Subject: Palletizing robot for our packing lines

Hello,

We build end-of-line packing systems for food packers and fit each one to its own site. We need a single-column palletizing robot with a gripper for cartons, 60 a year.

The cartons weigh up to 30 kg. They are 400 to 440 mm wide, 300 to 600 mm long and 200 to 300 mm high. One strip of tape closes the top, so the flaps must not carry the load. We need 8 cartons a minute. A carton must not fall if power or air fails.

Pallets are up to 1,200 mm square and 150 mm high, and are loaded to 1,800 mm above the floor. The near edge of each pallet is 800 mm from the column's centre. Pallets and infeed stand around the robot, so it has to turn through at least 300 degrees. The air is full of cardboard dust.

Some sites will later change to other tools. The arm must therefore carry 100 kg at its tool face, tool included, and its wrist flange must follow ISO 9409-1-125-6-M10.

The base has to fit on 1.0 m by 1.0 m of floor, under a ceiling of 4.5 m. The whole robot may weigh 1.5 t, which is what the smallest site crane lifts. The sites give us 380 V three-phase at 50 Hz, 5 kW for each robot, and air at 6 bar that sometimes sags to 5. The control cabinet stands apart.

The maker will be a plate-working and machine shop. Its laser table takes 3 m, and milling anything as long as the column has to go to an outside shop.

Please send us your proposal.

Regards,
Projects, packing lines

The designer's answer:

## What pallet and carton ask for

With a gripper plate between rows, the nearest carton centre lies 950 mm from the column's axis and the farthest 1,896 mm. I set the reach at 2,000 mm. The gripper's lower edge must come down almost to a 150 mm pallet and pass over 1,800 mm with a carton hanging from it, so the lift works over 2,000 mm.

Eight cartons a minute leave 7.5 s each. The controller holds the tool to 3 m/s and 6 m/s², and with a carton to 3.5 m/s². The heaviest case is 100 kg on the tool face at full reach.

## Which joints fight gravity

| Choice | At the brief's limits | Result |
|---|---|---|
| Straight boom sliding through the column | Drawing in from 1,896 to 950 pushes its tail 946 mm out behind, across the other pallets | no |
| Arm that lifts from a shoulder | 100 kg × 9.81 × 2 m = 1,960 N m held all the time, before the arm's own weight | no |
| Lifting carriage with a level, folding arm | Turn, elbow and wrist have upright axes, so their motors hold no weight | **chosen** |
| Ball screw for the lift | A 40 mm screw of 32 lead turns at 1,240 rpm for 660 mm/s; over 2.5 m, fixed at one end and supported at the other, it may run at about 870 | no |
| Chains without counterweight | 272 kg needs 2,670 N standing; the drive is rated 2,700 | no |
| Chains with counterweight | 108 kg out of balance, 1,060 N | **chosen** |
| Suction on the carton's top | Hangs 30 kg on the tape | no |
| Two plates on the carton's sides | Top stays free | **chosen** |

The elbow stands 800 from the column's axis and the arm is 1,200 long. Folded to 130°, the wrist comes in to 920.

## The lift

The moving side is estimated at 272 kg: carriage 118, arm 42, wrist tube 12, load 100. The counterweight is 164 kg. A start at 6 m/s² needs 1,060 + 436 × 6 = 3,680 N. A 2 kW motor on a 20:1 gearbox and 25-tooth sprockets gives 9.55 × 20 × 0.9 / 0.0633 m = 2,700 N rated and 8,000 N peak.

Two 10B chains carry the load. Toothed combs grip them, on shims that share the load between the two. The idler stands on four studs, whose nuts draw it down to tension the chains.

In that start about 5 kN m tilts the carriage. Its blocks stand 255 apart, so each takes 5,000 / 0.255 / 2 = 9.8 kN. A size 35 block is rated 49.5 kN.

The wrist tube holds the gripper low, so the jaws reach 177 mm above the floor while the carriage stays at 765. Below the carriage, at the buffer, 284 mm remain for a bellows that packs to 240.

## Turn, elbow and wrist

| Axis | Acceleration needs | Motor and ratio give, rated / peak | Tilt on main bearings / rating |
|---|---|---|---|
| Turn | about 620 kg m² × 3 rad/s² = 1,860 N m | 1.5 kW, 139:1: 800 / 2,400 | 6,200 / 8,820 N m (estimate) |
| Elbow | 187 × 5 = 935 N m | 1 kW, 141:1: 540 / 1,600 | 2,500 / 4,000 N m (rating to be confirmed by the supplier) |
| Wrist | with carton, about 4 × 13 = 52 N m | 0.4 kW, 81:1: 80 / 240 | 570 / 784 N m (estimate) |

All three have cycloidal reducers, whose own bearings carry the joint. The turn reducer is hollow for the cables, so its motor stands 110 mm off the axis and drives a centre gear.

## Column, arm and wrist tube

The column is a welded box of 350 × 376 with 8 mm side walls. At the service opening the side walls alone see 6.2 kN m / 314,000 mm³ = 20 MPa. Welding leaves the box too crooked for rails, so six strips are milled afterwards in one holding at the outside shop.

The arm is a box 120 wide with 6 mm skins. It rises 185 mm toward the tip, so the wrist's reducer and flange stay above the underside of its root.

The wrist tube is 70 × 8. At its cable holes, 570 N m gives about 50 MPa, without the stress peak at the holes' rims. Every start and stop reverses that, so its end seams are full butt welds, away from the flanges' corners.

## A grip that outlasts power and air

One plate is fixed; a 50 mm cylinder pulls the other along two rails. At 5 bar it pulls 1,649 mm² × 0.5 = 825 N. Two rubber pads at a friction of 0.5 then hold 825 N, and 30 kg starting upward at 6 m/s² needs 474 N. That is a factor of 1.7, and a friction grip should have 2, so with a carton the controller holds the tool to 3.5 m/s² in every direction; straight up, that asks 30 × 13.3 = 399 N. A detented valve keeps the grip without power, and a pilot-operated check valve keeps it without air. Below 4 bar a pressure switch stops the robot.

If the mains fail while a carton goes down, the lift's brake stops it harder than the controller would. It holds 16 N m × 20 / 0.0633 m = 5,060 N. With about 60 kg of gripper and carton, 68 kg are out of balance and 396 kg move, so it brakes at up to (5,060 - 670) / 396 = 11 m/s². That asks 30 × 20.9 = 627 N of the grip, a factor of only 1.3. A 63 mm cylinder must replace this one: 2,803 mm² × 0.5 = 1,401 N gives 2.2, if the carton bears the squeeze. It isn't in the model yet. If a carton slips in the test, the cabinet must keep the drives supplied for the 0.9 s of a gentle stop.

## Pieces for 60 machines a year

This volume pays for jigs but not for moulds or dies.

| Pieces | Material | Process | What it asks of the shape |
|---|---|---|---|
| Far and rear walls, rail posts | S235 | sawn flat bar, drilled | plain rectangles |
| Near and foot walls | S235 | laser | two lengths, for the 3 m table |
| Pedestal | S235 | laser; cone spun, flange turned | reducer seat skimmed after welding |
| Turntable | S355 | laser, ground, milled | bores for reducer, bearing and seal on one axis |
| Carriage | S235 | laser, bent, welded | block seats ground after welding |
| Arm | S235 | laser, rolled skins, turned hubs | skins with single curvature |
| Wrist tube and flanges | S355, chromed | sawn, turned | weld necks |
| Counterweight slabs | S235 | flame-cut | open chain slots |
| Turn pinion | 16MnCr5 | hobbed, hardened | through keyway |
| Gripper plates | 6061-T6 | mostly laser, some milling | flat plates, screwed |
| Covers | DC01 | laser, some bent or rolled | 2 mm sheet |

Motors, reducers, rails, chains, sprockets, flange bearings, bellows, drag chain, cylinder and valve are bought.

## Cables, stops and service

Eleven cables and a hose rise through the turn reducer and lie loose for 1.1 m. A turn of 165° twists them by 150° a metre; they are rated for 180. Six lines go on through a drag chain to the carriage, and four of those rise up the elbow's axis into the arm.

Limit switches stand about 80 mm before the lift's buffers. The turn ends at a rubber-sleeved post and the elbow at rubber pads. The skirt round the reducer slides up to free its grease outlet. One parking screw carries the counterweight during assembly, and a higher one while chains or lift motor are changed.

## Order of assembly

1. Base, turn reducer, turntable and turn motor.
2. Finished column with its rails; idler; counterweight, lowered onto its parking screw.
3. Head with the lift drive; carriage; chains.
4. Elbow reducer and motor, arm, wrist drive, wrist tube.
5. Gripper, built on the bench.
6. Cables, drag chain, bellows and covers.

## Check against the brief

- **60 a year:** met; no piece needs a mould or die, and only the spun cone needs a former.
- **30 kg cartons:** to be tested. With the gentler motion 825 N stand against 399, barely over the factor of 2, and the friction of 0.5 is assumed; it must be measured on the real board. The 3% to spare won't cover the cylinder's own friction, so this too needs the 63 mm one.
- **Carton sizes:** met; the pads travel from 378 to 478 apart. A 300 high carton hangs 65 below the plates.
- **Load kept off the flaps:** met at the taped top, which stays free. The contents press on the bottom flaps with up to 399 N, and up to 627 N if the mains fail on the way down; can those bear it, or must the gripper support them from below?
- **8 a minute:** to be tested. A typical 1.4 m of lift each way takes 4.5 s of the 7.5, and with a carton the turn, too, starts and stops gently. A quarter turn each way at full reach takes another 3.5 s, so turn and lift must overlap; the whole cycle has to be worked out.
- **No drop:** valves provided; holding time to be tested, and so is a power failure while a carton goes down, when the grip has a factor of only 1.3 until the larger cylinder is in.
- **Pallet reach:** met in distance, 920 to 2,000 against 950 to 1,904; a 400 wide carton hangs 33 off the wrist's axis, which adds the last 8. For the nearest cartons of a low layer, the carriage's nose stands 942 out to one side, where there may be no tall stack; this is to be checked for each site. A neighbouring pallet begins at 800, so the controller folds the elbow toward the side that is low, as set with each site; for an outer carton of the near row this takes the column 105° off the pallet's middle, 25° to the carton and 80° on to the elbow, so the turn's 165° leaves that choice only for pallets within 60° of its own middle. Where no low side can be reached, can the site keep one place free?
- **Load height:** met; a hanging carton clears 2,112, and the plates come down to 177.
- **300° turn:** met, 330°.
- **100 kg and ISO flange:** load at the wrist tube's foot met by calculation for the wrist's bearings, 570 N m against 784, for a load centred on the wrist's axis and up to 250 mm below that face. Fatigue at the tube's hole rims and end seams must be worked out before release, and its wall thickened if they fall short; the flange above it meets the standard with its bolt circle, centring bore, dowel and outside diameter of 160 mm, where 150 would hold the screws but miss it by 10.
- **Floor and ceiling:** met, 850 mm square and 4.0 m.
- **1.5 t:** met by estimate, 1.3 t.
- **Supply:** voltage met; at 5 bar the grip depends on the larger cylinder. The 5 kW is to be tested: the motors' shaft ratings add up to 4.9 kW, which leaves too little for losses if all four work at once. The controller must cap their joint power, and the cycle must allow for that.
- **Dust:** bellows cover the lift's rails; the gripper's rails and the head cover's vents lie open, and need wipers and a filter; to be tested.
- **Shop limits:** met; the longest laser-cut wall is 2,900, and only the column is milled outside.

Limits and open points:

- The plates leave rows 17 mm apart, so three rows of 400 take 1,234 mm and overhang a 1,200 pallet by 17 on each side. May they, or should such pallets take two rows?
- The carton sensor stands 100 mm out from the sliding plate, which must always face the open side of the layer.
- The sensor looks through that plate 238 mm from its middle, so it misses a centred carton shorter than about 490 mm. For those, an empty grip has to be read from the cylinder's closed switch, which is to be tested.
- A runaway turn bends the stop post by about 17 mm; the post is then renewed.
- The wrist has only software limits. It needs a hard stop to protect its cables.

## Lifting points

The slings pull across the screws in the column's sides. A plain M24 eye bolt is rated 1,800 kg, but only along its screw, so that figure does not apply here. Two swivelling lifting points M24 turn toward the pull instead. Each is to be bought with its supplier's rating of 2,000 kg in a side pull, so that either alone may carry the whole 1.3 t.

design.py (build123d, millimetres) builds the pieces and their assembly, and ends with product, the parts list, where each made piece names the folder of its shop programs. Its other words: bodies: what moves as one, the first standing still; joins: how the copies of a body hold; joints: a tree, each at 0 in the pose drawn; stops: copies that meet at the end of a range; couples: gears, screws, belts and cables; cables: drawn only; order: each copy with the way it comes from, and how far; show: about six seconds of the product at work; stands: false if it is held, hung or bolted down; mounted: what a wall, door or bench holds; slings: cloth or cord fast to two bodies; in_place: wound, tied or threaded where it sits; yearly: how many are made in a year; spec: the ratings, loads, sizes and flows of such a product; turn: leaves its place by turning; drives: what moves each axis; tools: tool points with their payload; unit: two parts of one bought reducer or screw; tolerances: datums, sizes and fits that matter, by piece. Part 1 of 5:

FILE: design.py
"""Single-column jointed palletizer: column turn, lift, elbow and wrist, with a two-plate carton clamp."""
import functools
import math

from build123d import *


UP, DOWN = (0, 0, 1), (0, 0, -1)
REAR, FRONT = (1, 0, 0), (-1, 0, 0)
FAR, NEAR = (0, 1, 0), (0, -1, 0)
SIDES = (-1, 1)
ON = (Align.CENTER, Align.CENTER, Align.MIN)
UNDER = (Align.CENTER, Align.CENTER, Align.MAX)
PITCH = {3: 0.5, 4: 0.7, 5: 0.8, 6: 1, 8: 1.25, 10: 1.5, 12: 1.75, 16: 2, 18: 1, 20: 2.5, 24: 3}
CLEAR = {3: 3.4, 4: 4.5, 5: 5.5, 6: 6.6, 8: 9, 10: 11, 12: 13.5, 16: 17.5}
SINK = {5: 10, 6: 11, 8: 15, 10: 18, 12: 20}  # counterbores for ISO 4762 heads


def ring_of(circle, count, start=0):
    return [(circle / 2 * math.cos(a), circle / 2 * math.sin(a)) for a in (math.radians(start + 360 * k / count) for k in range(count))]


def grid(xs, ys):
    return [(x, y) for x in xs for y in ys]


def square(side):
    return grid((-side / 2, side / 2), (-side / 2, side / 2))


# ---- Main sizes
HEIGHT = 4000
ELBOW_X, ARM_L = -800, 1200
WRIST_X = ELBOW_X - ARM_L
TURN_RANGE, ELBOW_RANGE, WRIST_RANGE = 165, 130, 180  # each way
LIFT_DOWN, LIFT_UP = 1335, 850  # from buffer to buffer
FIT, WIDE_FIT = 0.04, 0.1  # a pilot's clearance, taken off the shaft; the second over 250 across
PRESS, SLIP = 0.02, 0.02  # reamed and bored holes, under and over the size of their pin or bearing
LEAD = 1  # lead-in chamfers
EDGE_BREAK = 0.4  # on the cut edges that a hand meets, of pieces that aren't tumbled
SKIM = 0.5  # what comes off a seat after welding
GREASE_D, GREASE_L, GREASE_WAY = 10, 8, 7  # taper plugs M10 x 1, and the ways down to the outlets
TURN_OUTLET, ELBOW_OUTLET, WRIST_OUTLET = (190, 270, 18), (84, 90, 11), (60, 60, 10)  # each way's circle and angle, and its port's depth under the reducer
MASTER_D, MASTER_DEEP = 8 + SLIP, 12  # pairs of holes that stand in line at an axis's zero, for the mastering pin or fork
DOWEL_D, DOWEL_SLOT = 12, 22  # of each two dowels, one stands in a hole and one in a slot

# ---- Base
FLOOR, FLOOR_T, FLOOR_R = 850, 30, 50
ANCHOR_OUT, ANCHOR_IN, ANCHOR_HOLE, ANCHOR_H = 350, 255, 24, 75
ANCHORS = grid((-ANCHOR_OUT, ANCHOR_OUT), (-ANCHOR_IN, ANCHOR_IN)) + grid((-ANCHOR_IN, ANCHOR_IN), (-ANCHOR_OUT, ANCHOR_OUT))
WIRING_HOLE, EARTH_AT = 200, (200, 395)  # a hand hole under the pedestal, and the earth terminal
CONE_FOOT, CONE_TOP, CONE_H, CONE_T, CONE_BEND = 375, 327, 145, 4, 10
CONE_LEAN = math.atan((CONE_FOOT - CONE_TOP) / CONE_H)
CONE_WINDOW, CONE_WINDOW_Y, CONE_WINDOW_Z = (245, 125), 372, (15, 115)  # behind the connector plate
PANEL_X, PANEL_Y, PANEL_H, PANEL_T, PANEL_MID, PANEL_WINDOW = 135, 386, 123, 4, 63, (210, 96)  # the connector box
PANEL_PLATE, PANEL_SCREWS = (250, 116), grid((-116, 116), (-44, 0, 44))
# Bulkhead housings of the sizes 24B and 10B, with their makers' cut-outs and holes, so that neither takes the other's plug
POWER_SOCKET, SIGNAL_SOCKET = dict(at=(30, -26), long=140, screws=130, window=108), dict(at=(-50, 26), long=93, screws=83, window=60)
SOCKET_W, SOCKET_ROW, SOCKET_WINDOW, SOCKET_H, SOCKET_T, SOCKET_BACK = 43, 32, 35, 29, 4, 20
COUPLING_AT, COUPLING_D, COUPLING_L, COUPLING_NUT = (80, 26), 20, 10, (24, 4)
RING_D, RING_T, RING_H, RING_WINDOW = 250, 12, 155, (90, 115)  # the pedestal's core
RIB_T, RIB_TOE, RIB_ANGLES = 12, 20, (45, 135, 225, 315)
PEDESTAL_D, PEDESTAL_T, PEDESTAL_SPIGOT = 270, 36, 5
PEDESTAL_Z = FLOOR_T + RING_H
TURN_Z = PEDESTAL_Z + PEDESTAL_T
STOP_R, STOP_D, STOP_H, STOP_SLEEVE, STOP_BEAD = 275, 40, 148, (80, 39, 125), 5
STOP_FOOT, STOP_FOOT_T, STOP_SCREWS, STOP_MASTER = (64, 140), 20, grid((-18, 18), (-54, 54)), (0, 54)
STOP_Z = FLOOR_T + CONE_H
LUG_T, LUG_H = 50, 140
CABLE_TUBE_D, CABLE_TUBE_BORE, CABLE_FLANGE_D, CABLE_FLANGE_T = 70, 62, 96, 8
CABLE_TUBE_SCREWS = ring_of(83, 4, 45)
TRUNK_D, TRUNK_PITCH = ((7, 7, 12, 7), (9, 10, 12, 7), (8, 7, 5, 5)), 13  # eleven cables and a hose in three rows
POWER_LINES = [(2, 0), (2, 1), (1, 1), (0, 1)]  # column and row
SIGNAL_LINES = [(1, 0), (0, 0), (3, 0), (3, 1), (3, 2), (2, 2), (1, 2)]
TRUNK_BORE, TRUNK_BEND, TRUNK_Z, TRUNK_RISER = 56, 50, (85, 470), (147, 140)  # the bushes' bore, and the loose run from the base to the clamp
SHELF, SHELF_Z, SHELF_T, CABLE_CLAMP_H = (105, 90), 620, 8, 20

# ---- A1: hollow cycloidal reducer of the RV-200C size, and its spur stage
TURN_SHAFT_D, TURN_SHAFT_H, TURN_BORE = 250, 76, 100
TURN_PILOT, TURN_PILOT_H, TURN_FLANGE, TURN_FLANGE_T, TURN_ROOM, TURN_CASE_H = 310, 6, 368, 28, 280, 115
TURN_SHAFT_SCREWS = ring_of(190, 12, 15)
TURN_CASE_SCREWS = ring_of(338, 16, 11.25)[1:-1]
TURN_RATIO, MODULE, PINION_TEETH, GEAR_TEETH, BACKLASH = 34.86, 2, 22, 88, 0.1
TURN_MOTOR_X = MODULE * (PINION_TEETH + GEAR_TEETH) / 2
PINION_W, PINION_L, PINION_HUB, PINION_WASHER = 30, 50.5, 36, (30, 8.4, 3)  # the pinion overhangs its shaft, so that the washer clamps it
GEAR_W, GEAR_Z, GEAR_HUB, GEAR_SMALL, GEAR_GAP, GEAR_PLAY = 20, 94, 85, 120, 1.5, 0.3
TABLE_T, TABLE_SPOT, TABLE_X, TABLE_Y, TABLE_CORNER = 30 - SKIM, 1, (-225, 240), 200, 35
TABLE_Z = TURN_Z + TURN_CASE_H - TABLE_SPOT
TABLE_BEARING, TABLE_RELIEF, TABLE_SEAL, TABLE_BORE, TABLE_SHAFT_HOLE = (110, 13), (103, 0.5), (90, 7), 74, 56
TABLE_GREASE = grid((10,), (-100, 100))
FOOT_SCREW_X = (-200, 215)
FOOT_SCREWS = grid(FOOT_SCREW_X[:1], (-106, -64, -22, 22, 64, 106)) + grid(FOOT_SCREW_X[1:], (-140, -84, -28, 28, 84, 140))
FOOT_DOWELS = grid(FOOT_SCREW_X, (0,))

# ---- Servo motors: frame, pilot, pilot height, bolt circle, screw, shaft, shaft length, key, flange thickness, and the brake inside
FRAME_130 = dict(side=130, pilot=110, step=5, circle=145, screw=8, shaft=22, reach=57, key=6, flange=12, brake=(100, 36))
FRAME_60 = dict(side=60, pilot=50, step=3, circle=70, screw=5, shaft=14, reach=30, key=5, flange=7, brake=(46, 22))
TURN_MOTOR_L, LIFT_MOTOR_L, ELBOW_MOTOR_L, WRIST_MOTOR_L = 155, 195, 130, 85
ENCODER_130, ENCODER_60 = (104, 40), (58, 25)
POWER_PLUG, ENCODER_PLUG = (28, 62), (22, 42)  # the angled plugs on the elbow motor

# ---- Column
DISC_D, DISC_T, DISC_WINDOW, LAND_W, LAND_H = 672, 25, (-50, 178, 125), 10, 2
DISC_SEAT, DISC_LANE = 4.5, (-230, 245)  # faced for the turntable after welding
DISC_Z = TABLE_Z + TABLE_T
DECK = DISC_Z - DISC_SEAT + DISC_T
SKIRT_Z, SKIRT_T, SKIRT_GAP, SKIRT_LAP = 160, 2, 5, 10
SKIRT_SCREWS = (-174, -108, -36, 36, 108, 174)  # angles round the disc; unscrewed, the skirt slides up for service
COL_FRONT, COL_REAR, COL_Y, WALL_T, HEAD_Z = -162, 188, 188, 8, 3540
COL_L, IN_Y, IN_REAR = HEAD_Z - DECK, COL_Y - WALL_T, COL_REAR - WALL_T
FOOT_WALL_H = 255  # the near wall is butt-welded from two lengths, to fit the laser's table
HATCH_X, HATCH_Z, HATCH_W, HATCH_H, HATCH_T, HATCH_LAP = 12, 130, 212, 244, 2, 32
HATCH_SCREWS = grid((-88, 88), (-104, 104))
GUSSET_T, GUSSET_H, GUSSET_W, GUSSET_TIP = 20, 372, 85, 14
GUSSET_X, FAR_GUSSET_X = (-160, 160), (-30, 160)  # the far ones leave room for the drag chain
REAR_GUSSET_W, REAR_GUSSET_TIP = 62, 42
EYE_X, EYE_Z, EYE_BOSS_D, EYE_BOSS_T = -105, 2895, 50, 30
POST_FACE, POST_T, POST_W = -165, 20, 60  # the plane of the rails' seats, and the posts behind it
STRIP_W, STRIP_T, STRIP_SHOULDER, STRIP_HOLES, STRIP_GAP = 40, 10, 4, 13, 40  # three strips on each post; the seat is milled into them after welding, beside a shoulder
POST_FRONT = POST_FACE - STRIP_SHOULDER + STRIP_T
POST_BACK, POST_Y = POST_FRONT + POST_T, IN_Y - POST_W
DIAPHRAGM_Z, DIAPHRAGM_T = (980, 1540, 2100, 2660, 3220), 8
TIE_X, TIE_T, TIE_H = -102, 10, 120
SHAFTWAY = (-92, 110, 136)  # the counterweight's way: front, rear and half width
RISER_WINDOW = (124, 170, 110, 170)  # the cables' way
FRAME_T, HEAD_T, HEAD_WINDOW = 20, 20, (130, 165, 80, 125)
HEAD_SCREWS = grid((-115,), (-140, 140)) + grid((75, 155), (-160, 160)) + grid((150,), (-60, 40))
HEAD_DOWELS = [(115, -162), (115, 162)]
CABLE_EXIT_Z, CABLE_EXIT_D = 1900, 50  # in the far wall
RIDERS = [(k // 3, k % 3) for k in range(6)]  # column and row of the six lines that ride up to the carriage
RISERS = [((150, 110), TRUNK_D[1][2]), ((150, 92), TRUNK_D[1][3])]  # the lift motor's two cables

# ---- A2: profile rails of size 35, 10B-1 chains and their sprockets
RAIL_35 = dict(w=34, h=29, waist=25, pitch=80, hole=9, head=14, sink=12, top=55, gap=7.5, block=70, long=112, steel=80, bx=50, by=50, screw=8, deep=12)
RAIL_20 = dict(w=20, h=17.5, waist=14.6, pitch=60, hole=6, head=9.5, sink=8.5, top=30, gap=4.6, block=44, long=77.5, steel=50.5, bx=36, by=32, screw=5, deep=6)
RAIL_Y, RAIL_Z, RAIL_L, RAIL_HOLES = 143, DECK + 4, 3150, 39  # they run the column's whole height, to guide the bellows too
RAIL_SCREW_Z = [RAIL_Z + RAIL_L / 2 + (k - RAIL_HOLES // 2) * RAIL_35["pitch"] for k in range(RAIL_HOLES)]
LINK, ROLLER, LINK_H, LINK_IN, LINK_OUT, LINKS, TEETH, CHAIN_Y = 15.875, 10.16, 14.7, 9.65, 16.6, 418, 25, 85
SPROCKET_R, SPROCKET_OD, SPROCKET_T, SPROCKET_HUB, SPROCKET_L = LINK / 2 / math.sin(math.pi / TEETH), 133.9, 9.1, 70, 54
WEIGHT_X, DRIVE_Z = 5, 3780
SHAFT_X = WEIGHT_X - SPROCKET_R
LIFT_X = SHAFT_X - SPROCKET_R
CENTRES = (LINKS - TEETH) / 2 * LINK
IDLER_Z = DRIVE_Z - CENTRES
SHAFT_D, DRIVE_SHAFT_L, IDLER_SHAFT_L = 30, 296, 244
KEY_W, KEY_H, KEY_L, KEY_DEEP, KEY_Y, DRIVE_KEY_L = 8, 7, 50, 4, 90, 90
UNIT_A, UNIT_E, UNIT_T, UNIT_H = 108, 83, 14, 40  # flange bearing UCF206
STAND_Y, STAND_T, STAND_X, STAND_WINDOW = 158, 15, (-160, 10), (90, 70)
ROOF_T, ROOF_REAR, ROOF_Y = 10, 60, 186
ROOF_Z = HEIGHT - 2 - ROOF_T
STAND_H = ROOF_Z - HEAD_Z - HEAD_T
ROOF_SCREWS = grid((-120, 30), (-120, 120))
GEARBOX, GEARBOX_H, GEARBOX_NECK, LIFT_RATIO = 120, 140, 60, 20
LIFT_MOTOR_X = SHAFT_X + GEARBOX / 2 + GEARBOX_NECK
TORQUE_W, TORQUE_T, TORQUE_H, TORQUE_SCREWS = 110, 12, 285, grid((-40, 40), (-50, 50))
IDLER_T, IDLER_FOOT_X, IDLER_FOOT_Y, IDLER_FOOT_T, IDLER_FOOT_Z = 25, (-150, -58), 90, 15, DECK + 54
# The idler's bracket stands on four studs between nuts, which draw it down by up to 40 to tension the chains; two links come out when that is used up.
IDLER_STUDS, IDLER_STUD_L, IDLER_STUD_DEEP = grid((-132,), (-42, 42)) + grid((-76,), (-72, 72)), 115, 18

# ---- Counterweight, its guides and the chain anchors
SLAB_X, SLAB_Y, SLAB_T, SLABS, END_T = (-89, 99), 130, 50, 9, 20
WEIGHT_H = SLABS * SLAB_T + 2 * END_T
TIE_RODS = grid((-58, 66), (-92, 92))
GUIDE, GUIDE_Y, GUIDE_Z = 20, 150, 720
PAD_W, PAD_H, PAD_Z, PAD_SCREWS = 110, 80, (845, 1240), grid((-42, 42), (-21, 21))
SHOE_W, SHOE_H, SHOE_Y, SHOE_PLAY, SHOE_SCREWS = 60, 30, (108, 154), 0.3, grid((-19, 19), (119,))
SHOE_FLOAT = 2.5  # between a groove's floor and its bar, since the bars stand on the welded walls
SHOE_FLOOR = GUIDE_Y - GUIDE / 2 - SHOE_FLOAT
CHAIN_HOLE, CHAIN_WAY = (24, 28), 17
ANCHOR_X, ANCHOR_Y, ANCHOR_T, ANCHOR_SCREWS = (-24, 6), -54, 50, grid((-5,), (-42, -24))  # from the chain's middle
TOOTH_W, ROLLER_SEAT, ROLLER_SEATS, PLATE_GROOVE = 9, 10.3, [(k - 1.5) * LINK for k in range(4)], (6, 14)  # for a 10B chain to ISO 606
KEEPER_T, KEEPER_REAR, KEEPER_TIP = 5, 15, 12
SHIM_T = 2  # under each comb; the chains are a matched pair, and shims of 0.5 to 4 set them to share the load
WEIGHT_Z = DRIVE_Z - 103.25 * LINK - ANCHOR_T / 2 - SHIM_T - WEIGHT_H
# Screwed right in, a parking screw carries the weight: the lower one during assembly, the upper one with the carriage down on its buffer, to change chains or motor.
PARK_Z, PARK_BOSS, PARK_HOLE, PARK_TIP, PARK_L = [round(WEIGHT_Z) - 14 + rise for rise in (0, LIFT_DOWN)], (40, 40), 22, 125, 120

# ---- Carriage; its pieces measure x from the plate's front face and z from its underside
CAR_Z, CAR_H, PLATE_T = 2010, 375, 25
CAR_X = POST_FACE - RAIL_35["top"] - PLATE_T + SKIM
LANE_W = 74  # the blocks' ground seats
BLOCK_Z = (60, CAR_H - 60)
BLOCK_SCREWS = [(s * RAIL_Y + y, z + dz) for s in SIDES for z in BLOCK_Z for y, dz in square(RAIL_35["bx"])]
PORT_D, PORT_Z = 100, (90, 280)
WING_T, WING_W = 8, 51
YOKE_T, YOKE_Y, YOKE_L, YOKE_SCREWS = 30, 112, 113, (-95, -50, 50, 95)
YOKE_Z = DRIVE_Z - 97.25 * LINK - ANCHOR_T / 2 - SHIM_T - YOKE_T
BUFFER_X, BUFFER_D, BUFFER_H, BAR_T, BAR_NOSE = -165, 50, 50, 20, (-192, 85)
BAR_Z = (YOKE_Z - LIFT_DOWN - BUFFER_H - BAR_T, YOKE_Z + YOKE_T + LIFT_UP + BUFFER_H)
# The controller lifts between -1245 and 755. About 10 further the carriage plate passes a limit switch side-on, and 80 beyond that the yoke meets the buffer;
# from full speed and with the rated load, the brake stops it in about 70.
WEB_X, WEB_T, WEB_H, SWITCH_Y, SWITCH_HOLE, SWITCH_L, SWITCH_GAP, SWITCH_NUT = -154, 8, 40, -62, 18.5, 80, 5, (24, 4)
SWITCH_Z = (BAR_Z[0] - WEB_H / 2, BAR_Z[1] + BAR_T + WEB_H / 2)
NOSE_X = ELBOW_X - CAR_X
CHEEK_Y, CHEEK_T, CHEEK_BEND, NOSE_REACH, NOSE_FLAT = 145, 10, 15, 142, 66
NOSE_Z, NOSE_TOP = 150, 252
CHEEK_LINE = [(0, CHEEK_Y), (NOSE_X - NOSE_REACH + CHEEK_Y - NOSE_FLAT, CHEEK_Y), (NOSE_X - NOSE_REACH, NOSE_FLAT), (NOSE_X - NOSE_REACH, 0)]
CHEEK_SHAPE = [(0, 0), (0, CAR_H), (-338, CAR_H, 170), (-530, NOSE_TOP, 170), (-720, NOSE_TOP), (-720, NOSE_Z), (-315, NOSE_Z), (-315, 22), (-290, 0)]
WINDOW_X, WINDOW_Z, WINDOW = -128, (86, 264), (184, 88)
SEAT_T, SEAT_SPOT, SEAT_WINDOWS, SEAT_MASTER = 20, 1, ((-345, -210, -75, 75), (-144, -70, -75, 75)), -118
ARM_CLAMP, ARM_PITCH = (-190, -164, -28, 28), 11  # where the arm's four lines are gripped
SOLE_T, SOLE_L, SOLE_WINDOW = 10, 345, (-225, -50, 85)
PROW_T, PROW_Z, PROW_FLAT, PROW_BEND, PROW_ANGLE = 8, 26, 140, 10, 132
PROW_WEB, PROW_NOTCH = (285, 100), (205, 45)  # backs the prow at the height of the arm's belly
STOP_PAD, STOP_PAD_T, STOP_PAD_BACK, STOP_PAD_AT, STOP_PAD_SCREWS = (124, 112), 29, 4, 188, grid((-48, 48), (-28, 28))
TRAY_X, TRAY_W, TRAY_H, TRAY_T, TRAY_BEND = (NOSE_X - 50, -280), 76, 14, 3, 6
TRAY_SCREWS = grid((-325, -295), (-20, 20))

# ---- Bellows and drag chain
FOLD_FRONT, FOLD_BACK, FOLD_DEEP, FOLDS, FABRIC, END_FRAME_T = -240, -166, 21, 80, 1.5, 3
FRAME_SCREWS = grid((-228,), (-140, 140))
FOLD_GUIDE, FOLD_GUIDE_WALL = 30, 2  # square tubes that carry the rails' line on through the head
DRAG_X, DRAG_Y, DRAG_R, DRAG_W, DRAG_T, DRAG_PITCH, DRAG_WALL = -275, 198, 105, 68, 35, 50, 1.5
DRAG_LOOP_Z, DRAG_TOP, DRAG_FIXED_TOP = 1190, 2200, 1750
DRAG_LUG_T, DRAG_LUG_H, DRAG_SCREWS, DRAG_BRACKET = 6, 56, (-18, 18), (10, 3)

# ---- Head cover; z from its lower edge
HOOD_T, HOOD_Y, HOOD_BEND = 2, 192, 2
HOOD_H = HEIGHT - HEAD_Z
HOOD_LINE = [(194, 0), (194, 85), (310, 140), (310, 346), (205, HOOD_H), (COL_FRONT, HOOD_H)]
HOOD_SCREWS = (-120, 120)

# ---- A3: cycloidal reducer of the RV-100N size; z from its output face
ELBOW = dict(output=140, pilot=168, flange=208, top=150, seat=26, flange_t=24, height=80, bore=60, spigot=4, screw=10, deep=18)
ELBOW_CASE_SCREWS, ELBOW_OUTPUT_SCREWS, ELBOW_RATIO = ring_of(190, 12, 15), ring_of(108, 12, 15), 141
ARM_Z, ARM_H = 2053, 100
ELBOW_Z = ARM_Z + ARM_H
CONE_Z = ELBOW_Z + ELBOW["seat"] + ELBOW["flange_t"]
ADAPTER_T, ADAPTER_D, ADAPTER_CUP, ADAPTER_NECK, ADAPTER_SLOPE, ADAPTER_H, ADAPTER_BORE = 14, 166, 34, 100, (50, 102), 117, 56
ADAPTER_SCREWS, ADAPTER_GREASE_Z = ring_of(78, 6), 42
MOTOR_PLATE_T = 20
ELBOW_MOTOR_Z = CONE_Z + ADAPTER_H + MOTOR_PLATE_T

# ---- Arm; x from the elbow and z from the root's underside
ARM_W, SKIN_T, SIDE_T, RISE, TIP_H = 120, 6, 5, 185, 260
ROOT_D, ROOT_BORE, ROOT_T, ROOT_HOLE, ROOT_CABLE_Z = 180, 156, 22, 134, 51
TIP_D, TIP_BORE, TIP_FLOOR, TIP_SLOPE, TIP_KNEE = 156, 136, 22, 16, 48
TIP_COVER, TIP_COVER_T, TIP_COVER_END, TIP_COVER_HOLE = (162, TIP_D), 2, 68, (-4, 112)
TIP_COVER_SCREWS = grid((26,), (-69, 69)) + grid((-49,), (-56.5, 56.5))
BELLY = [(-ARM_L, RISE), (-697, RISE), (-418, 0), (ROOT_D / 2, 0)]
BACK = [(0, ARM_H), (-400, ARM_H), (-660, 250), (-ARM_L, TIP_H)]
BELLY_R, BACK_R = (110, 160), (90, 100)
BELLY_SLOT = (120, 44)
ARM_GROMMET_X, ARM_GROMMET_D, ARM_GROMMET_HOLES = -1090, 32, grid((5, -5), (-5, 5))
BUSH_D, BUSH_T, BUSH_BOSS, BUSH_H, BUSH_BORE, BUSH_SCREWS = 164, 4, 85, 15, 60, ring_of(146, 3)

# ---- A4: cycloidal reducer of the RV-25N size
WRIST = dict(output=88, pilot=100, flange=133, top=100, seat=2, flange_t=14, height=64, bore=36, spigot=3, screw=8, deep=16)
WRIST_CASE_SCREWS, WRIST_OUTPUT_SCREWS, WRIST_RATIO, WRIST_MASTER = ring_of(118, 12, 15), ring_of(60, 6, 30), 81, 120
WRIST_Z = ARM_Z + RISE - WRIST["seat"] - WRIST["flange_t"]
CUP_Z = ARM_Z + RISE + TIP_FLOOR
CUP_D, CUP_T, CUP_WALL, CUP_ROOM, CUP_NECK, CUP_H, CUP_BORE, CUP_SCREWS = 133, 8, 108, 28, 86, 85, 40, ring_of(118, 4)
CUP_GREASE_Z = 60
WRIST_MOTOR_Z = CUP_Z + CUP_H
# The tool flange has the outside diameter, bolt circle, pilot and dowel of ISO 9409-1-125-6-M10.
FLANGE_D, FLANGE_T, FLANGE_PILOT, FLANGE_RECESS, FLANGE_SCREWS, FLANGE_PIN = 160, 28, 80, 8, ring_of(125, 6, 30), (62.5, 0)
FLANGE_Z = WRIST_Z - FLANGE_T
TUBE_D, TUBE_WALL, TUBE_CAP_T, TUBE_FOOT_D, TUBE_FOOT_T = 70, 8, 16, 130, 15
# The tube is butt-welded right through to a neck on each flange, over a spigot that backs the root; the seam fills the bevel and is ground flush
NECK_H, NECK_BORE, NECK_BEVEL, NECK_SPIGOT = 15, 46, 6, 5
TUBE_FOOT_SCREWS, TUBE_FOOT_PILOT = ring_of(104, 6), 63
TUBE_HOLE, TUBE_IN_Z, TUBE_OUT_Z = 25, 2115, 1838

# ---- Clamp; x from the wrist axis
DECK_Z, DECK_T, DECK_X, DECK_Y = 1760, 15, (-135, 175), 215
CLAMP_Z = DECK_Z + DECK_T
TUBE_Z = CLAMP_Z + TUBE_FOOT_T + NECK_H
TUBE_L = FLANGE_Z - TUBE_CAP_T - NECK_H - TUBE_Z
GRIP_IN, GRIP_OUT = 50, 50  # the cylinder's stroke, from the plates as they stand: the pads close to 378 and open to 478
JAW_Z, JAW_L, JAW_T, JAW_PAD_H, JAW_PAD_T = 1422, 570, 12, 185, 5
FIXED_X, FIXED_H, MOVING_X = -250, 300, 200
GROOVE_Z, GROOVE_W, GROOVE_DEEP = (38, 76, 114, 152, 190), 3, 1.5
HEADER_T, HEADER_H = 20, 40
CROSS_X, CROSS_T, CROSS_Y, CROSS_Z = FIXED_X + JAW_T, 15, 205, (1660, 1765)
CYLINDER_X, CYLINDER_Z = CROSS_X + CROSS_T, 1700
CYLINDER = dict(bore=50, stroke=100, side=65, body=206, cap=33, screws=46.5, collar=40, nose=27, rod=20, shoulder=37, thread=32)  # ISO 15552
HEADER_Z = JAW_Z + FIXED_H - HEADER_H / 2
HEADER_SCREWS, HEADER_END_SCREWS, JAW_SCREW_Z, JAW_SCREWS = (-150, -70, 70, 150), (-255, 255), 1671, (-170, -60, 60, 170)
BEAM_T, BEAM_Z, BEAM_KNEE, BEAM_TAIL, BEAM_END = 15, 1690, -95, 1730, -20
BEAM_Y = CROSS_Y - BEAM_T / 2
BEAM_SCREWS, BEAM_END_SCREWS = (-120, -80, -40), (1732, 1752)
SLIDE_Y, SLIDE_X, SLIDE_HOLES, SLIDE_BLOCKS = 140, 25, 5, (-20, 62)
SLIDE_L = SLIDE_HOLES * RAIL_20["pitch"]
SLIDE_SCREWS = grid([SLIDE_X + (k - SLIDE_HOLES // 2) * RAIL_20["pitch"] for k in range(SLIDE_HOLES)], (-SLIDE_Y, SLIDE_Y))
SLIDER_T, SLIDER_X, SLIDER_Y, SLIDER_BAY = 15, (-52, MOVING_X + JAW_T), 178, (140, 108)
SLIDER_Z = DECK_Z - RAIL_20["top"] - SLIDER_T
SLIDER_SCREWS = [(x + dx, y + dy) for x, y in grid(SLIDE_BLOCKS, (-SLIDE_Y, SLIDE_Y)) for dx, dy in grid((-18, 18), (-16, 16))]
KNEE_Y, KNEE_T, KNEE_L, KNEE_H, KNEE_TIP, KNEE_TOP_SCREWS, KNEE_END_SCREWS = 166, 15, 85, 58, 24, (-70, -40), (-20, -44)
JAW_TOP_SCREWS = (-90, 0, 90)
ROD_X = CYLINDER_X + CYLINDER["body"] + CYLINDER["shoulder"] + GRIP_IN
PULL_X, PULL_T, PULL_W, PULL_H, PULL_SCREWS = 145, 20, 84, 34, (-29, 29)
BOX, BOX_AT, BOX_H, BOX_LID, BOX_WALL = (165, 110), (-17, -157), 60, 30, 3
BOX_SCREWS, LID_SCREWS = grid((-66, 66), (0,)), grid((-74, 74), (-46, 46))
BOARD, BOARD_T, BOARD_Z, BOARD_SCREWS = (100, 64), 1.6, 11, grid((-45, 45), (-27, 27))
PLUG_H, BOARD_PLUGS = 7, {"tool": (17, 25), "valve": (42, 8), "carton": (28, -25), "closed": (-42, -13), "open": (-42, 3)}
VALVE, VALVE_AT, VALVE_SCREWS = (70, 60, 80), (138, -150), grid((0,), (-40, 40))
HOSE_Y, HOSE_HOLE, KEY_HOLE = 94, 14, 16
FITTING_L, PILOT_Z, PILOT_L, PILOT_D = 34, 18, 17, 6  # the cylinder's fittings, and the pilot line between them
HOSE_X = (CYLINDER_X + CYLINDER["body"] - CYLINDER["cap"] / 2, -80)
SENSOR_Y, SENSOR_Z, GUARD, GUARD_T, GUARD_FOOT = -238, 1490, (100, 58), 4, 45
GUARD_SCREWS, SENSOR_SCREWS, SENSOR, SENSOR_HOLE = grid((30,), (-16, 16)), grid((28, 66), (0,)), (54, 16, 36), 12


# ---- Sketching and placing helpers
def outline(corners):
    """A face through corners (x, y) or (x, y, radius)."""
    spots, ends = [Vector(c[0], c[1]) for c in corners], []
    for k, (p, corner) in enumerate(zip(spots, corners)):
        if len(corner) == 2:
            ends.append((p, None, p))
            continue
        a, b = (spots[k - 1] - p).normalized(), (spots[(k + 1) % len(spots)] - p).normalized()
        half, r = math.acos(a.dot(b)) / 2, corner[2]
        ends.append((p + a * (r / math.tan(half)), p + (a + b).normalized() * (r / math.sin(half) - r), p + b * (r / math.tan(half))))
    edges = []
    for (start, middle, end), following in zip(ends, ends[1:] + ends[:1]):
        edges += [Edge.make_three_point_arc(start, middle, end)] if middle else []
        edges += [Edge.make_line(end, following[0])]
    face = Face(Wire(edges))
    return face if face.normal_at().Z > 0 else -face


def span(x0, x1, y0, y1, r=0):
    return outline([(x, y, r) if r else (x, y) for x, y in ((x0, y0), (x1, y0), (x1, y1), (x0, y1))])


def beside(line, by):
    """The polyline moved to its left."""
    ways = [(Vector(*b) - Vector(*a)).normalized() for a, b in zip(line, line[1:])]
    lefts = [Vector(-w.Y, w.X) for w in ways]
    moves = [lefts[0], *((a + b) / (1 + a.dot(b)) for a, b in zip(lefts, lefts[1:])), lefts[-1]]
    return [(p[0] + m.X * by, p[1] + m.Y * by) for p, m in zip(line, moves)]


def bent_face(line, thickness, radii, inner):
    """One face of a sheet that lies left of the line and is bent to these inside radii: the line's own, or the inner one."""
    lefts = [(b[0] - a[0]) * (c[1] - b[1]) > (b[1] - a[1]) * (c[0] - b[0]) for a, b, c in zip(line, line[1:], line[2:])]
    spots = beside(line, thickness * inner)
    return [spots[0], *((*p, r + thickness * (left != inner)) for p, r, left in zip(spots[1:], radii, lefts)), spots[-1]]


def strip(line, thickness, radii):
    """The section of a bent sheet."""
    return outline(bent_face(line, thickness, radii, False) + bent_face(line, thickness, radii, True)[::-1])


def aim(point, way, x=None):
    """A place whose z points along way."""
    return Location(Plane(origin=point, z_dir=way, x_dir=x or (FAR if abs(way[0]) > 0.99 else REAR if abs(way[0]) < 1e-6 else None)))


def at(spots, z):
    return [Pos(x, y, z) for x, y in spots]


def below(spots, z):
    return [aim((x, y, z), DOWN) for x, y in spots]


def radial(angle, r, z):
    return Rot(0, 0, angle) * aim((r, 0, z), REAR)


def shifted(spots, by):
    return [(x + by[0], y + by[1]) for x, y in spots]


def drilled(places, d, depth):
    with Locations(*places):
        Cylinder(d / 2, depth, align=UNDER, mode=Mode.SUBTRACT)


def tapped(places, d, depth):
    """Blind threads, with the tap drill three pitches deeper."""
    drilled(places, d, depth)
    drilled(places, round(d - PITCH[d] + 0.01, 1), depth + 3 * PITCH[d])


def counterbored(places, d, depth, sink=None):
    drilled(places, CLEAR[d], depth)
    drilled(places, SINK[d], sink or d + 1)


def cut_holes(spots, d):
    with Locations(*spots):
        Circle(d / 2, mode=Mode.SUBTRACT)


def cut_edges(faces):
    """The rim and the windows of these faces of a sheet, without the lines of its bends and its screws' holes."""
    edges = [e for face in faces for wire in face.wires() if wire.length > 100 for e in wire.edges()]
    return ShapeList(e for e in edges if edges.count(e) == 1)


def broad_faces(sheet, thickness):
    """A sheet's two sides, without the faces that are cut across it."""
    return sheet.faces().filter_by(lambda face: all(abs(e.length - thickness) > 0.1 for e in face.edges()))


def break_edges(edges, size):
    """At size 0 they stay as the laser leaves them."""
    if size:
        chamfer(edges, size)


def cut_dowel_seats(hole, slot):
    """A hole for the one dowel, and for the other a slot that points at it."""
    cut_holes([hole], DOWEL_D + SLIP)
    with Locations(slot):
        SlotOverall(DOWEL_SLOT, DOWEL_D + SLIP, rotation=math.degrees(math.atan2(slot[1] - hole[1], slot[0] - hole[0])), mode=Mode.SUBTRACT)


def outlet_port(outlet, d, seat):
    return radial(outlet[1], d / 2, seat - outlet[2])


def grease_way(outlet, z, depth):
    drilled(at(ring_of(outlet[0], 1, outlet[1]), z), GREASE_WAY, depth)


def grease_outlet(outlet, d, seat):
    """A way down from a reducer's seat, and the port in the rim that meets it."""
    drilled([outlet_port(outlet, d, seat)], GREASE_D, GREASE_L + 4)
    drilled([outlet_port(outlet, d, seat)], GREASE_D - 1, (d - outlet[0]) / 2 + GREASE_WAY)
    grease_way(outlet, seat, outlet[2])


def revolved(profile):
    """Adds the solid of a half section (r, z)."""
    revolve(Plane.XZ * outline(profile), Axis.Z)


def toothed(teeth):
    """An involute spur gear's section, with a tooth on +x."""
    pitch = MODULE * teeth / 2
    base, tip, root = pitch * math.cos(math.radians(20)), pitch + MODULE, pitch - 1.25 * MODULE
    involute = lambda r: math.sqrt(max(r / base, 1) ** 2 - 1) - math.acos(min(base / r, 1))
    half = lambda r: math.pi / 2 / teeth - BACKLASH / 2 / pitch + involute(pitch) - involute(r)
    spot = lambda r, a: Vector(r * math.cos(a), r * math.sin(a))
    low, edges = max(base, root), []
    for k in range(teeth):
        a, step = 2 * math.pi * k / teeth, 2 * math.pi / teeth
        for s in SIDES:
            edges.append(Edge.make_three_point_arc(*(spot(r, a + s * half(r)) for r in (low, (low + tip) / 2, tip))))
            edges += [Edge.make_line(spot(root, a + s * half(root)), spot(low, a + s * half(low)))] if low > root else []
        edges.append(Edge.make_three_point_arc(spot(tip, a - half(tip)), spot(tip, a), spot(tip, a + half(tip))))
        edges.append(Edge.make_three_point_arc(spot(root, a + half(root)), spot(root, a + step / 2), spot(root, a + step - half(root))))
    return Face(Wire(edges))


def motor_screws(frame):
    return ring_of(frame["circle"], 4, 45)


def keyway_top(frame):
    return frame["shaft"] / 2 + frame["key"] / 2 - 0.2


# ---- Base
def make_floor_plate(edge=EDGE_BREAK):
    with BuildPart() as plate:
        with BuildSketch():
            RectangleRounded(FLOOR, FLOOR, FLOOR_R)
            cut_holes(ANCHORS, ANCHOR_HOLE)
            cut_holes([(0, 0)], WIRING_HOLE)
            cut_holes([EARTH_AT], 8)
        extrude(amount=FLOOR_T)
        break_edges(cut_edges(broad_faces(plate, FLOOR_T)), edge)
    return plate.part


def cone_radius(z):
    return CONE_FOOT - z * math.tan(CONE_LEAN)


CONE_RIM = CONE_T * math.sin(CONE_LEAN)
CONE_LINE = [(cone_radius(CONE_RIM), CONE_RIM), (CONE_TOP, CONE_H), (RING_D / 2 + 0.2, CONE_H)]


def make_pedestal_cone():
    with BuildPart() as cone:
        with BuildSketch(Plane.XZ):
            add(strip(CONE_LINE, CONE_T, [CONE_BEND]))
        revolve(axis=Axis.Z)
        with BuildSketch(Plane.XY.offset(CONE_WINDOW_Z[0])):
            with Locations((0, CONE_WINDOW_Y)):
                SlotOverall(*CONE_WINDOW)
        extrude(amount=CONE_WINDOW_Z[1] - CONE_WINDOW_Z[0], mode=Mode.SUBTRACT)
        drilled(at(shifted(STOP_SCREWS + [STOP_MASTER], (STOP_R, 0)), CONE_H), CLEAR[12], CONE_T)
    return cone.part


PANEL_EDGE = [(math.sqrt(cone_radius(z) ** 2 - (PANEL_X - PANEL_T) ** 2) + 0.15, z) for z in (0, PANEL_H)]
PANEL_LINE = [(PANEL_X, PANEL_EDGE[1][0]), (PANEL_X, PANEL_Y), (-PANEL_X, PANEL_Y), (-PANEL_X, PANEL_EDGE[1][0])]


def make_connector_box():
    """Its sides are cut to the cone's slope."""
    face = aim((0, PANEL_Y, PANEL_MID), FAR)
    with BuildPart() as box:
        with BuildSketch():
            add(strip(PANEL_LINE, PANEL_T, [PANEL_T] * 2))
        extrude(amount=PANEL_H)
        with BuildSketch(Plane.YZ):
            add(outline([*PANEL_EDGE, (0, PANEL_H), (0, 0)]))
        extrude(amount=PANEL_X, both=True, mode=Mode.SUBTRACT)
        with BuildSketch(Plane(face)):
            RectangleRounded(*PANEL_WINDOW, 4)
        extrude(amount=-PANEL_T, mode=Mode.SUBTRACT)
        drilled([face * place for place in at(PANEL_SCREWS, 0)], 5, PANEL_T)
    return box.part


def make_connector_box_roof():
    with BuildPart() as roof:
        with BuildSketch():
            add(span(-PANEL_X, PANEL_X, 0, PANEL_Y, 2 * PANEL_T))
            Circle(cone_radius(PANEL_H), mode=Mode.SUBTRACT)
        extrude(amount=PANEL_T)
    return roof.part


def socket_screws(size):
    return grid((-size["screws"] / 2, size["screws"] / 2), (-SOCKET_ROW / 2, SOCKET_ROW / 2))


SOCKET_SCREWS = [spot for size in (POWER_SOCKET, SIGNAL_SOCKET) for spot in shifted(socket_screws(size), size["at"])]


def make_connector_plate():
    """It comes off with its sockets and their slack, and opens the pedestal."""
    with BuildPart() as plate:
        with BuildSketch():
            RectangleRounded(*PANEL_PLATE, 5)
            for size in (POWER_SOCKET, SIGNAL_SOCKET):
                with Locations(size["at"]):
                    RectangleRounded(size["window"], SOCKET_WINDOW, 2, mode=Mode.SUBTRACT)
            cut_holes(SOCKET_SCREWS, 4)
            cut_holes([COUPLING_AT], COUPLING_D + 0.5)
            cut_holes(PANEL_SCREWS, CLEAR[5])
        extrude(amount=PANEL_T)
    return plate.part


def make_pedestal_ring():
    with BuildPart() as ring:
        with BuildSketch():
            Circle(RING_D / 2)
            Circle(RING_D / 2 - RING_T, mode=Mode.SUBTRACT)
        extrude(amount=RING_H)
        half = RING_WINDOW[0] / RING_D  # a mousehole for the cables, cut in the flat
        with BuildSketch():
            add(outline([(0, 0), (RING_D * math.tan(half), RING_D), (-RING_D * math.tan(half), RING_D)]))
        extrude(amount=RING_WINDOW[1], mode=Mode.SUBTRACT)
    return ring.part


def make_pedestal_rib():
    foot = CONE_FOOT - RING_D / 2 - RIB_TOE
    with BuildPart() as rib:
        with BuildSketch():
            add(outline([(0, 0), (foot, 0), (foot, RIB_TOE), (CONE_TOP - RING_D / 2 - RIB_TOE, CONE_H - CONE_T), (0, CONE_H - CONE_T)]))
        extrude(amount=RIB_T)
    return rib.part


PEDESTAL_PROFILE = [(CABLE_TUBE_BORE / 2 + LEAD, 0), (PEDESTAL_D / 2 - LEAD, 0), (PEDESTAL_D / 2, LEAD), (PEDESTAL_D / 2, PEDESTAL_T - LEAD), (PEDESTAL_D / 2 - LEAD, PEDESTAL_T),
                    ((TURN_BORE - FIT) / 2, PEDESTAL_T), ((TURN_BORE - FIT) / 2, PEDESTAL_T + PEDESTAL_SPIGOT - LEAD), (TURN_BORE / 2 - LEAD, PEDESTAL_T + PEDESTAL_SPIGOT),
                    (CABLE_TUBE_D / 2 + LEAD, PEDESTAL_T + PEDESTAL_SPIGOT), (CABLE_TUBE_D / 2, PEDESTAL_T + PEDESTAL_SPIGOT - LEAD), (CABLE_TUBE_D / 2, PEDESTAL_T - 6),
                    (CABLE_TUBE_BORE / 2, PEDESTAL_T - 6), (CABLE_TUBE_BORE / 2, LEAD)]


def make_pedestal_flange():
    with BuildPart() as flange:
        revolved(PEDESTAL_PROFILE)
        drilled(at(TURN_SHAFT_SCREWS, PEDESTAL_T), 12, PEDESTAL_T)
        tapped(at(CABLE_TUBE_SCREWS, PEDESTAL_T + PEDESTAL_SPIGOT), 5, 10)
        grease_outlet(TURN_OUTLET, PEDESTAL_D, PEDESTAL_T)
    return flange.part


def make_stop_block():
    """It stands on the floor plate, under the cone's top."""
    top = CONE_H - CONE_T
    with BuildPart() as block:
        Box(*STOP_FOOT, top, align=ON)
        tapped(at(STOP_SCREWS, top), 12, 25)
        drilled(at([STOP_MASTER], top), MASTER_D, MASTER_DEEP)
    return block.part


def make_stop_foot():
    with BuildPart() as foot:
        Box(*STOP_FOOT, STOP_FOOT_T, align=ON)
        drilled([Pos(0, 0, STOP_FOOT_T)], STOP_D, STOP_FOOT_T)
        drilled(at(STOP_SCREWS + [STOP_MASTER], STOP_FOOT_T), CLEAR[12], STOP_FOOT_T)
    return foot.part


def make_stop_post():
    with BuildPart() as post:
        Cylinder(STOP_D / 2, STOP_H, align=ON)
    return post.part


CABLE_TUBE_H = DISC_Z - TURN_Z - PEDESTAL_SPIGOT
CABLE_TUBE_PROFILE = [(CABLE_TUBE_BORE / 2 + LEAD, -8), (CABLE_TUBE_D / 2 - LEAD, -8), ((CABLE_TUBE_D - FIT) / 2, LEAD - 8), ((CABLE_TUBE_D - FIT) / 2, 0), (CABLE_FLANGE_D / 2, 0),
                      (CABLE_FLANGE_D / 2, CABLE_FLANGE_T), (CABLE_TUBE_D / 2, CABLE_FLANGE_T), (CABLE_TUBE_D / 2, CABLE_TUBE_H - 2 * LEAD), (CABLE_TUBE_D / 2 - LEAD, CABLE_TUBE_H),
                      (CABLE_TUBE_BORE / 2 + LEAD, CABLE_TUBE_H), (CABLE_TUBE_BORE / 2, CABLE_TUBE_H - LEAD), (CABLE_TUBE_BORE / 2, LEAD - 8)]


def make_cable_tube():
    with BuildPart() as tube:
        revolved(CABLE_TUBE_PROFILE)
        drilled(at(CABLE_TUBE_SCREWS, CABLE_FLANGE_T), CLEAR[5], CABLE_FLANGE_T)
    return tube.part


# ---- A1
TURN_MOTOR_SCREWS = [(TURN_MOTOR_X + x, y) for x, y in motor_screws(FRAME_130)]
PILOT_DEEP = TABLE_SPOT + TURN_PILOT_H
BEARING_DEEP = PILOT_DEEP + TABLE_BEARING[1] + GEAR_PLAY
SEAL_DEEP = BEARING_DEEP + TABLE_RELIEF[1]
TABLE_BORES = [(TURN_FLANGE + 4, TABLE_SPOT), (TURN_PILOT, PILOT_DEEP), (TABLE_BEARING[0], BEARING_DEEP), (TABLE_RELIEF[0], SEAL_DEEP), (TABLE_SEAL[0], SEAL_DEEP + TABLE_SEAL[1])]
TABLE_MOUTHS = [(TURN_PILOT, TABLE_SPOT), (TABLE_BEARING[0], PILOT_DEEP), (TABLE_SEAL[0], SEAL_DEEP)]


def make_turntable():
    (x0, x1), y, c = TABLE_X, TABLE_Y, TABLE_CORNER
    with BuildPart() as table:
        with BuildSketch():
            add(span(x0, x1, -y, y, c))
            cut_holes([(0, 0)], TABLE_BORE)
            cut_holes([(TURN_MOTOR_X, 0)], TABLE_SHAFT_HOLE)
            cut_holes(FOOT_SCREWS, 16)
            cut_holes(FOOT_DOWELS, DOWEL_D - PRESS)
            cut_holes(TABLE_GREASE, GREASE_D)
        extrude(amount=TABLE_T)
        for d, depth in TABLE_BORES:
            drilled(below([(0, 0)], 0), d, depth)
        drilled([Pos(TURN_MOTOR_X, 0, TABLE_T)], FRAME_130["pilot"], FRAME_130["step"] + 1)
        chamfer([e for e in table.edges().filter_by(GeomType.CIRCLE) if any(math.dist((2 * e.radius, e.arc_center.Z), mouth) < 0.01 for mouth in [*TABLE_MOUTHS, (FRAME_130["pilot"], TABLE_T)])], LEAD)
        counterbored(at(TURN_CASE_SCREWS, TABLE_T), 12, TABLE_T)
        tapped(at(TURN_MOTOR_SCREWS, TABLE_T), 8, 15)
    return table.part


PINION_PROFILE = [(FRAME_130["shaft"] / 2 + 0.5, 0), (MODULE * (PINION_TEETH + 2) / 2, 0), (MODULE * (PINION_TEETH + 2) / 2, PINION_W), (PINION_HUB / 2, PINION_W), (PINION_HUB / 2, PINION_L),
                  (FRAME_130["shaft"] / 2 + 0.5, PINION_L), (FRAME_130["shaft"] / 2, PINION_L - 0.5), (FRAME_130["shaft"] / 2, 0.5)]


def make_turn_pinion():
    with BuildPart() as pinion:
        revolved(PINION_PROFILE)
        with BuildSketch():
            Circle(MODULE * PINION_TEETH)
            add(toothed(PINION_TEETH), mode=Mode.SUBTRACT)
        extrude(amount=PINION_W, mode=Mode.SUBTRACT)
        with BuildSketch():
            add(span(0, keyway_top(FRAME_130), -FRAME_130["key"] / 2, FRAME_130["key"] / 2))
        extrude(amount=PINION_L, mode=Mode.SUBTRACT)
    return pinion.part


# ---- Column; wall plates measure y up from their lower edge
LAND_R = DISC_D / 2 + LAND_H


def on_drum(r, z):
    return [radial(angle, r, z) for angle in SKIRT_SCREWS]


def make_foot_disc(edge=EDGE_BREAK):
    with BuildPart() as disc:
        with BuildSketch():
            Circle(DISC_D / 2)
            with Locations(*(Rot(0, 0, angle) * Pos(LAND_R, 0) for angle in SKIRT_SCREWS)):  # lands for the skirt
                Rectangle(3 * LAND_H, LAND_W, align=(Align.MAX, Align.CENTER))
            add(span(DISC_WINDOW[0], DISC_WINDOW[1], -DISC_WINDOW[2], DISC_WINDOW[2], 10), mode=Mode.SUBTRACT)
            cut_holes(FOOT_SCREWS, CLEAR[16])
            cut_dowel_seats(*FOOT_DOWELS)
            cut_holes(IDLER_STUDS, 12)
            cut_holes(shifted([STOP_MASTER], (STOP_R, 0)), MASTER_D)
        extrude(amount=DISC_T)
        break_edges(cut_edges(disc.faces().group_by(Axis.Z)[-1]), edge)
        with BuildSketch():
            add(span(*DISC_LANE, -DISC_D, DISC_D))
        extrude(amount=DISC_SEAT, mode=Mode.SUBTRACT)
        tapped(at(FRAME_SCREWS, DISC_T), 5, 10)
        tapped(on_drum(LAND_R, DISC_T - SKIRT_LAP), 6, 13)
    return disc.part


SKIRT_R, SKIRT_H = LAND_R + SKIRT_T, DECK - SKIRT_Z


def make_drum_skirt(edge=EDGE_BREAK):
    with BuildPart() as skirt:
        with BuildSketch():
            Circle(SKIRT_R)
            Circle(SKIRT_R - SKIRT_T, mode=Mode.SUBTRACT)
            add(span(-DISC_D, 0, -SKIRT_GAP / 2, SKIRT_GAP / 2), mode=Mode.SUBTRACT)  # the open seam at the front
        extrude(amount=SKIRT_H)
        seam = skirt.edges().filter_by(Axis.Z).sort_by(Axis.X)[:2]
        break_edges(cut_edges(skirt.faces().filter_by(Plane.XY)).filter_by(GeomType.CIRCLE) + seam, edge)
        drilled(on_drum(SKIRT_R, SKIRT_H - SKIRT_LAP), CLEAR[6], 2 * SKIRT_T)
    return skirt.part


def make_stop_lug():
    with BuildPart() as lug:
        Box(LUG_T, LUG_T, LUG_H, align=ON)
    return lug.part


def wall_holes(foot):
    cut_holes([(WEIGHT_X + x, z + dz - foot) for z in PAD_Z for x, dz in PAD_SCREWS], CLEAR[8])
    cut_holes([(EYE_X, EYE_Z - foot)], 25)


def make_near_wall(edge=EDGE_BREAK):
    with BuildPart() as wall:
        with BuildSketch():
            add(span(COL_FRONT, COL_REAR, 0, COL_L - FOOT_WALL_H))
            wall_holes(DECK + FOOT_WALL_H)
        extrude(amount=WALL_T)
        break_edges(wall.edges().filter_by(Axis.Y).group_by(Axis.Z)[-1], edge)
    return wall.part


def make_foot_wall(edge=EDGE_BREAK):
    with BuildPart() as wall:
        with BuildSketch():
            add(span(COL_FRONT, COL_REAR, 0, FOOT_WALL_H))
            with Locations((HATCH_X, HATCH_Z)):
                RectangleRounded(HATCH_W - 2 * HATCH_LAP, HATCH_H - 2 * HATCH_LAP, 15, mode=Mode.SUBTRACT)
                cut_holes(HATCH_SCREWS, 6)
        extrude(amount=WALL_T)
        break_edges(cut_edges(broad_faces(wall, WALL_T)).filter_by(lambda e: 1 < e.center().Y < FOOT_WALL_H - 1), edge)  # both ends are welded
    return wall.part


def make_far_wall():
    with BuildPart() as wall:
        with BuildSketch():
            add(span(COL_FRONT, COL_REAR, 0, COL_L))
            wall_holes(DECK)
            cut_holes([(TRUNK_RISER[0], CABLE_EXIT_Z - DECK)], CABLE_EXIT_D)
        extrude(amount=WALL_T)
    return wall.part


def make_rear_wall():
    with BuildPart() as wall:
        with BuildSketch():
            add(span(-IN_Y, IN_Y, 0, COL_L))
            cut_holes([(0, z - DECK) for z in PARK_Z], PARK_HOLE)
        extrude(amount=WALL_T)
    return wall.part

def make_access_cover():
    with BuildPart() as cover:
        with BuildSketch():
            RectangleRounded(HATCH_W, HATCH_H, 6)
            cut_holes(HATCH_SCREWS, CLEAR[6])
        extrude(amount=HATCH_T)
    return cover.part


POST_RAIL = POST_Y + POST_W / 2 - RAIL_Y
STRIP_PITCH = STRIP_HOLES * RAIL_35["pitch"]
STRIP_L = STRIP_PITCH - STRIP_GAP


def make_rail_strip():
    """Its seat lies on z = 0, with the rail's middle on the y axis."""
    edge = RAIL_35["w"] / 2
    with BuildPart() as bar:
        with BuildSketch(Plane.XY.offset(STRIP_SHOULDER)):
            add(span(-edge, STRIP_W - edge, -STRIP_L / 2, STRIP_L / 2))
            with GridLocations(1, RAIL_35["pitch"], 1, STRIP_HOLES):
                Circle(CLEAR[8] / 2, mode=Mode.SUBTRACT)
        extrude(amount=-STRIP_T)
        Box(2 * edge, STRIP_L, STRIP_SHOULDER, align=ON, mode=Mode.SUBTRACT)
    return bar.part


def make_far_rail_post():
    """Its front lies on z = 0; y runs up the column."""
    with BuildPart() as post:
        with BuildSketch():
            add(span(-POST_W / 2, POST_W / 2, 0, COL_L))
        extrude(amount=-POST_T)
        drilled(at([(POST_RAIL, z - DECK) for z in RAIL_SCREW_Z], 0), 8, POST_T)
    return post.part


def make_near_rail_post():
    with BuildPart() as post:
        add(make_far_rail_post())
        mirror(about=Plane.YZ, mode=Mode.REPLACE)
    return post.part


def free_edges(gusset):
    """Those that lie neither on the wall nor on the disc."""
    return cut_edges(gusset.faces().filter_by(Plane.XY)).filter_by(lambda e: min(e.center().X, e.center().Y) > 1)


def make_side_gusset(edge=EDGE_BREAK):
    with BuildPart() as gusset:
        with BuildSketch():
            add(outline([(0, 0), (GUSSET_W, 0), (GUSSET_W, GUSSET_TIP), (GUSSET_TIP, GUSSET_H), (0, GUSSET_H)]))
        extrude(amount=GUSSET_T)
        break_edges(free_edges(gusset), edge)
    return gusset.part


def make_rear_gusset(edge=EDGE_BREAK):
    with BuildPart() as gusset:
        with BuildSketch():
            add(outline([(0, 0), (REAR_GUSSET_W, 0), (REAR_GUSSET_TIP, GUSSET_H, 30), (0, GUSSET_H)]))
        extrude(amount=GUSSET_T)
        break_edges(free_edges(gusset), edge)
    return gusset.part


def make_eye_boss():
    with BuildPart() as boss:
        Cylinder(EYE_BOSS_D / 2, EYE_BOSS_T, align=ON)
        drilled([Pos(0, 0, EYE_BOSS_T)], 24, EYE_BOSS_T)
    return boss.part


def make_parking_boss():
    d, length = PARK_BOSS
    with BuildPart() as boss:
        Cylinder(d / 2, length, align=ON)
        drilled([Pos(0, 0, length)], 20, length)
    return boss.part


def make_clamp_shelf():
    with BuildPart() as shelf:
        with BuildSketch():
            add(span(SHELF[0], IN_REAR, SHELF[1], IN_Y, 6))
            add(span(*RISER_WINDOW, 8), mode=Mode.SUBTRACT)
        extrude(amount=SHELF_T)
    return shelf.part


def cross_section():
    """What diaphragms and the top frame both leave open: the ways of the chains, and of the counterweight and its guides."""
    add(span(COL_FRONT - 10, TIE_X, -POST_Y + 3, POST_Y - 3, 4), mode=Mode.SUBTRACT)
    add(span(SHAFTWAY[0], SHAFTWAY[1], -SHAFTWAY[2], SHAFTWAY[2], 6), mode=Mode.SUBTRACT)
    add(span(WEIGHT_X - SHOE_W / 2 - 5, WEIGHT_X + SHOE_W / 2 + 5, -GUIDE_Y - GUIDE / 2 - 2, GUIDE_Y + GUIDE / 2 + 2, 4), mode=Mode.SUBTRACT)


def make_diaphragm():
    with BuildPart() as diaphragm:
        with BuildSketch():
            add(span(POST_BACK, IN_REAR, -IN_Y, IN_Y, 6))
            cross_section()
            add(span(*RISER_WINDOW, 8), mode=Mode.SUBTRACT)
        extrude(amount=DIAPHRAGM_T)
    return diaphragm.part


def make_cross_tie():
    with BuildPart() as tie:
        with BuildSketch():
            add(span(-IN_Y, IN_Y, 0, TIE_H))
        extrude(amount=TIE_T)
    return tie.part


def make_top_frame():
    with BuildPart() as frame:
        with BuildSketch():
            add(span(POST_BACK, IN_REAR, -IN_Y, IN_Y, 6))
            add(span(COL_FRONT - 10, SHAFTWAY[1], -POST_Y + 3, POST_Y - 3), mode=Mode.SUBTRACT)
            cross_section()
            add(span(*HEAD_WINDOW, 8), mode=Mode.SUBTRACT)
            cut_holes(HEAD_SCREWS, 12)
            cut_holes(HEAD_DOWELS, DOWEL_D - PRESS)
        extrude(amount=FRAME_T)
    return frame.part


def make_stop_bar():
    """The chains' anchors pass behind it, on either side of the buffer's seat."""
    (x, y), back = BAR_NOSE, WEB_X + WEB_T / 2
    half = [(back, y + 15), (POST_BACK, y + 25), (POST_BACK, POST_Y), (POST_FACE, POST_Y), (POST_FACE, y + 15), (x, y - 10)]
    with BuildPart() as bar:
        with BuildSketch():
            add(outline(half + [(a, -b) for a, b in half[::-1]]))
            with Locations((BUFFER_X, 0)):
                Circle(BUFFER_D / 2)
            cut_holes([(BUFFER_X, 0)], 10)
        extrude(amount=BAR_T)
    return bar.part


def make_stop_web():
    """It stiffens the stop bar, and holds the limit switch."""
    with BuildPart() as web:
        with BuildSketch():
            Rectangle(2 * POST_Y, WEB_H)
            cut_holes([(SWITCH_Y, 0)], SWITCH_HOLE)
        extrude(amount=WEB_T)
    return web.part


# ---- Lift drive
def shaft(length, keys):
    """A keyed shaft along y, its keyways on top."""
    with BuildPart() as bar:
        Cylinder(SHAFT_D / 2, length, rotation=(90, 0, 0))
        chamfer(bar.edges().filter_by(GeomType.CIRCLE), LEAD)
        with BuildSketch(Plane.XY.offset(SHAFT_D / 2 - KEY_DEEP)):
            for y, long in keys:
                with Locations((0, y)):
                    SlotOverall(long, KEY_W, rotation=90)
        extrude(amount=KEY_DEEP, mode=Mode.SUBTRACT)
    return bar.part


IDLER_KEYS = [(-KEY_Y, KEY_L), (KEY_Y, KEY_L)]
DRIVE_KEYS = IDLER_KEYS + [(0, DRIVE_KEY_L)]
